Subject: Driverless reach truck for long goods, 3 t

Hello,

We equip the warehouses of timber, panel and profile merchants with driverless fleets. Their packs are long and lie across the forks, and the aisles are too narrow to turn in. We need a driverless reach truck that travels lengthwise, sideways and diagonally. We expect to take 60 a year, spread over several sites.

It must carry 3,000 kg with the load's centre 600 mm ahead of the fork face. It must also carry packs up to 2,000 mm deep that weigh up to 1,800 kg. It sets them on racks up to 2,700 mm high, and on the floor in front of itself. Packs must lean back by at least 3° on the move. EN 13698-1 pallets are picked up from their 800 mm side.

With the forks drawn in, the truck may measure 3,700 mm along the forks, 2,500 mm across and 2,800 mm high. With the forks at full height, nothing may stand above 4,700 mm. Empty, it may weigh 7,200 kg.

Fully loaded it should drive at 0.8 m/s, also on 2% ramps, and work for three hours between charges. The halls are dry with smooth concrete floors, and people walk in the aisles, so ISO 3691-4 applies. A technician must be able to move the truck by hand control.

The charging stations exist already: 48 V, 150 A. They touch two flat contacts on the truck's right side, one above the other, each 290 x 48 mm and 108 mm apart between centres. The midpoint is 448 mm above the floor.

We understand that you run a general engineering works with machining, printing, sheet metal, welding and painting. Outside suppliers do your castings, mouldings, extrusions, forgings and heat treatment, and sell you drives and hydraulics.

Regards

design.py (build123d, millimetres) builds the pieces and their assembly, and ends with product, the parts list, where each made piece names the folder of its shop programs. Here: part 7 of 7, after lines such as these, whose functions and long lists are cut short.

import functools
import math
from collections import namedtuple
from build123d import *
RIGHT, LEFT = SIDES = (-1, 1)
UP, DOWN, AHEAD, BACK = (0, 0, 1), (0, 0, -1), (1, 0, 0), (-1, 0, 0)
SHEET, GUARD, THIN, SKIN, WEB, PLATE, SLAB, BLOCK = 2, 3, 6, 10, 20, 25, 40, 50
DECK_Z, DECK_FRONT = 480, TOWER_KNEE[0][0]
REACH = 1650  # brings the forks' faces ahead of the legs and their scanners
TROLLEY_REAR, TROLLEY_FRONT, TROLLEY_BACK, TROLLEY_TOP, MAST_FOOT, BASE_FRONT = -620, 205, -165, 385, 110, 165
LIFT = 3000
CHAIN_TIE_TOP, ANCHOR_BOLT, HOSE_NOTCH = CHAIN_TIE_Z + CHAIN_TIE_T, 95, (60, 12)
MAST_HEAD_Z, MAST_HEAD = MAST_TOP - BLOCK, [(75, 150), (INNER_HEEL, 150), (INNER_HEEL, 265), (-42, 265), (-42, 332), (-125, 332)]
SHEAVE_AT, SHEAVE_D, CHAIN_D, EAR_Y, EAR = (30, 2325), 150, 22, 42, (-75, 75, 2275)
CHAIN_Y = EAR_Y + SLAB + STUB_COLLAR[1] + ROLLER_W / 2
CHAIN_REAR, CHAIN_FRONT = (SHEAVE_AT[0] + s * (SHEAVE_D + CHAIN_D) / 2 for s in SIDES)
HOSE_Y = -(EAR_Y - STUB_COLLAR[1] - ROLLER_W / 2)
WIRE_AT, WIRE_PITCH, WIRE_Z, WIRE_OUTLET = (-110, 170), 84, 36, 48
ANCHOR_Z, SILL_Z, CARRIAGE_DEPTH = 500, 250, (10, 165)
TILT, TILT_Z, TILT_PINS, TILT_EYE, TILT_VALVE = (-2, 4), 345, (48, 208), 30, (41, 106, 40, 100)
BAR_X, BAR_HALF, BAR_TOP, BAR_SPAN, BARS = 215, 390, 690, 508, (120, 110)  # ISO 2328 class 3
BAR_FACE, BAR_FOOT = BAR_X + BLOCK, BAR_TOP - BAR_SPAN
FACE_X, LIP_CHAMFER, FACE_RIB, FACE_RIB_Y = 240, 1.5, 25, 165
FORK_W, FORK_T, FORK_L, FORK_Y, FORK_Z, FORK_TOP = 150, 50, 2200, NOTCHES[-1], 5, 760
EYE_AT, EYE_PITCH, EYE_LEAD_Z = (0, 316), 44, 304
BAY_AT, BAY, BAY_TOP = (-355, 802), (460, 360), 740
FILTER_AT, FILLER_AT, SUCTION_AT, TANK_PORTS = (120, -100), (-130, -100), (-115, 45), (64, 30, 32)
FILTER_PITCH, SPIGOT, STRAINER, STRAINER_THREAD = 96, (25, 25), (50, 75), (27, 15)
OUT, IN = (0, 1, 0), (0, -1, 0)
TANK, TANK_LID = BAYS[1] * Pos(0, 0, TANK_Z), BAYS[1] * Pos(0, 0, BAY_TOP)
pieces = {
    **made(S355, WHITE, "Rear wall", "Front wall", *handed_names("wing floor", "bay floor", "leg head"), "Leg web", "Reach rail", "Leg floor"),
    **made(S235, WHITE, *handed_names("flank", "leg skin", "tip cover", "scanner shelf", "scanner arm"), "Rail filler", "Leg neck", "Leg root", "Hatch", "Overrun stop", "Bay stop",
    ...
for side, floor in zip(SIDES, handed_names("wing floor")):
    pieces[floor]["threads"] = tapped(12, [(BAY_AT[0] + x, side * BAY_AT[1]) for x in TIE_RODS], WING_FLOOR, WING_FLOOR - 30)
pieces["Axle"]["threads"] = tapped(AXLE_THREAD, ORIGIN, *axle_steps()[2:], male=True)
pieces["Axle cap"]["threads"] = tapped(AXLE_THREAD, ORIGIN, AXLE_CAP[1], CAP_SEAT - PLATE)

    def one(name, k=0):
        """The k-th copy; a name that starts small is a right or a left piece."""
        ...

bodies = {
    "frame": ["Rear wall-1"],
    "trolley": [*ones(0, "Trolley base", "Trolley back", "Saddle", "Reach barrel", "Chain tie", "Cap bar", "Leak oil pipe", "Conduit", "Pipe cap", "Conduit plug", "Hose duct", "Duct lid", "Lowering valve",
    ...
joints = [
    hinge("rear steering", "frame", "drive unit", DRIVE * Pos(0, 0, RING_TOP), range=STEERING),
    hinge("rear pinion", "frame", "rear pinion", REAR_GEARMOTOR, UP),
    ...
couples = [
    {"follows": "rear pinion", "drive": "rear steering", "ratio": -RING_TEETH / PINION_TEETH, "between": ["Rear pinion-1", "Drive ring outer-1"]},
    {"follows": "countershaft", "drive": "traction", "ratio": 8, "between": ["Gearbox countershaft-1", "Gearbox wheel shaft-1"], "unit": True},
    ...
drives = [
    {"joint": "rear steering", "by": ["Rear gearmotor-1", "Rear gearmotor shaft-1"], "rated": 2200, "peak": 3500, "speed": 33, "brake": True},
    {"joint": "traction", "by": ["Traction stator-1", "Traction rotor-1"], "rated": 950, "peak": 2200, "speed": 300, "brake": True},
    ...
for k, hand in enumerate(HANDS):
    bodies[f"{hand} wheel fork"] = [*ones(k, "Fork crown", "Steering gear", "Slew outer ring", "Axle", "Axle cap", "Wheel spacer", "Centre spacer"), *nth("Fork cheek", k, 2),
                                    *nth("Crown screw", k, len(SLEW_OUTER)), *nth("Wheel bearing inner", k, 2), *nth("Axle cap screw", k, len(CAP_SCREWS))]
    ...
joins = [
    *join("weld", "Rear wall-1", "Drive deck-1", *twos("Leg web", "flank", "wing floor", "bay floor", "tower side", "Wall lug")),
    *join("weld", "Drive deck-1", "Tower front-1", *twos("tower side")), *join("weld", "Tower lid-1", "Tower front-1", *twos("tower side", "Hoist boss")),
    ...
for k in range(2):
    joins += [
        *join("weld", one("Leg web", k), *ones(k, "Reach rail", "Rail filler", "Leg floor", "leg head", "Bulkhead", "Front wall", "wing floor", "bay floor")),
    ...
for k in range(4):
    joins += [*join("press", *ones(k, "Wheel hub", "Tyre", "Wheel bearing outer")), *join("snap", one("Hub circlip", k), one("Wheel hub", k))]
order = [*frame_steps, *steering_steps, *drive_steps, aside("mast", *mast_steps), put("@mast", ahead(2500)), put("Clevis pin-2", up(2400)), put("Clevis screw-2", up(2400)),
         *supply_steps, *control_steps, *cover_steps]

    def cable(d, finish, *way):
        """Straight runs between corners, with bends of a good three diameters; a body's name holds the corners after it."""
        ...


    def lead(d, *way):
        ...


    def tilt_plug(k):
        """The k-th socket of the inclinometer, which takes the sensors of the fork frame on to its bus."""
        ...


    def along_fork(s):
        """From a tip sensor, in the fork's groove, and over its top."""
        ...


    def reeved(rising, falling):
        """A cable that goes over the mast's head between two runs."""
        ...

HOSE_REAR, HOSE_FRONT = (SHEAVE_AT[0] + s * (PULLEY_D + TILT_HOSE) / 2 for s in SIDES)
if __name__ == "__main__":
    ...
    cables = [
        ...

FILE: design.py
        reeved(lead(6, "trolley", (WIRE_AT[0], 32 - WIRE_AT[1], 440), (WIRE_AT[0], -80, 440), (HOSE_REAR + 2.5, HOSE_Y + 11, 520), (HOSE_REAR + 2.5, HOSE_Y + 11, CHAIN_TIE_TOP)),
               lead(6, "carriage", (HOSE_FRONT - 2.5, HOSE_Y + 11, ANCHOR_Z + BLOCK), (HOSE_FRONT - 2.5, HOSE_Y + 11, 472), (150, 55, 472), "fork frame", *tilt_plug(-1.5))),
        lead(4, "fork frame", (FACE_X + WEB, EYE_AT[0], EYE_LEAD_Z), (222, EYE_AT[0], EYE_LEAD_Z), (222, 86, EYE_LEAD_Z), (183, 86, 340), *tilt_plug(-0.5)),
        lead(4, "fork frame", *along_fork(RIGHT), (BAR_X - 4, along_fork(RIGHT)[-1][1], 340), (231, along_fork(RIGHT)[-1][1], 298), (231, 94, 298), (183, 94, 340), *tilt_plug(0.5)),
        lead(4, "fork frame", *along_fork(LEFT), (BAR_X - 4, along_fork(LEFT)[-1][1], 458), (BAR_X - 4, 165, 458), (183, 135, 458), *tilt_plug(1.5)),
        cable(1, "steel", "trolley", (*WIRE_AT, TROLLEY_TOP + WIRE_Z + WIRE_OUTLET), "inner mast", (*WIRE_AT, MAST_HEAD_Z)),
        cable(1, "steel", "trolley", (WIRE_AT[0] - WIRE_OUTLET, -WIRE_AT[1], TROLLEY_TOP + WIRE_Z), "frame", (DECK_FRONT + GUARD, -WIRE_AT[1], TROLLEY_TOP + WIRE_Z)),
        # Lift chains BL644, each breaking at 5.5 times its 17.7 kN; drawn round
        *[reeved(cable(CHAIN_D, "blackened steel", "trolley", (CHAIN_REAR, s * CHAIN_Y, CHAIN_TIE_TOP + 75), (CHAIN_REAR, s * CHAIN_Y, CHAIN_TIE_TOP + 85)),
                 cable(CHAIN_D, "blackened steel", "carriage", (CHAIN_FRONT, s * CHAIN_Y, ANCHOR_Z + BLOCK + 85), (CHAIN_FRONT, s * CHAIN_Y, ANCHOR_Z + BLOCK + 75))) for s in SIDES],
    ]

    product = {
        "name": "Driverless multidirectional reach truck, 3 t",
        "yearly": 60,
        "pieces": pieces, "bodies": bodies, "joins": joins, "joints": joints, "couples": couples, "drives": drives, "cables": cables, "order": order,
        "loops": [{"between": ["tilt rod", "fork frame"], "at": [TILT_PINS[1], 0, TILT_Z], "axis": list(IN)}],
        # Oil pressure, not a spring, keeps the stages against the port block
        "followers": [{"joint": f"{which.lower()} stage", "between": [f"{which} reach stage-1", "Reach port block-1"], "toward": 1} for which in ("Outer", "Inner")],
        "stops": [{"joint": "mast lift", "at": end, "between": ["Lift rod-1", "Lift barrel-1"]} for end in (0, LIFT / 2)],
        "rolls": {"along": list(AHEAD), "wheels": [["traction", "Drive wheel-1"], *[[f"load wheel {k + 1}", one("Tyre", k)] for k in range(4)]], "driven_by": "traction"},
        "tools": [{"on": "Fork-1", "at": [BAR_FACE + FORK_T + 600, 0, FORK_Z + FORK_T], "payload_kg": 3000}],
        "show": [
            {"move": {"traction": 180}, "seconds": 1.2},
            {"move": {"reach": REACH}, "seconds": 1.4},
            {"move": {"fork tilt": TILT[1], "mast lift": LIFT / 2}, "seconds": 1.6},
            {"move": {"reach": 0}, "seconds": 1},
            {"move": {"mast lift": 250}, "seconds": 1},
            {"move": {"rear steering": 90, "right steering": 90, "left steering": 90}, "seconds": 1.2},
        ],
        "spec": {"grams": 6500000, "volts": 48,
                 "flows": [{"of": "hydraulic oil", "bar": 0, "bore": 20, "in": list((TANK_LID * Pos(*FILTER_AT, -210)).position),
                            "out": list((TANK * Pos(SUCTION_AT[0], 2 - BAY[1] / 2 - SPIGOT[1], SUCTION_AT[1])).position)}]},
    }
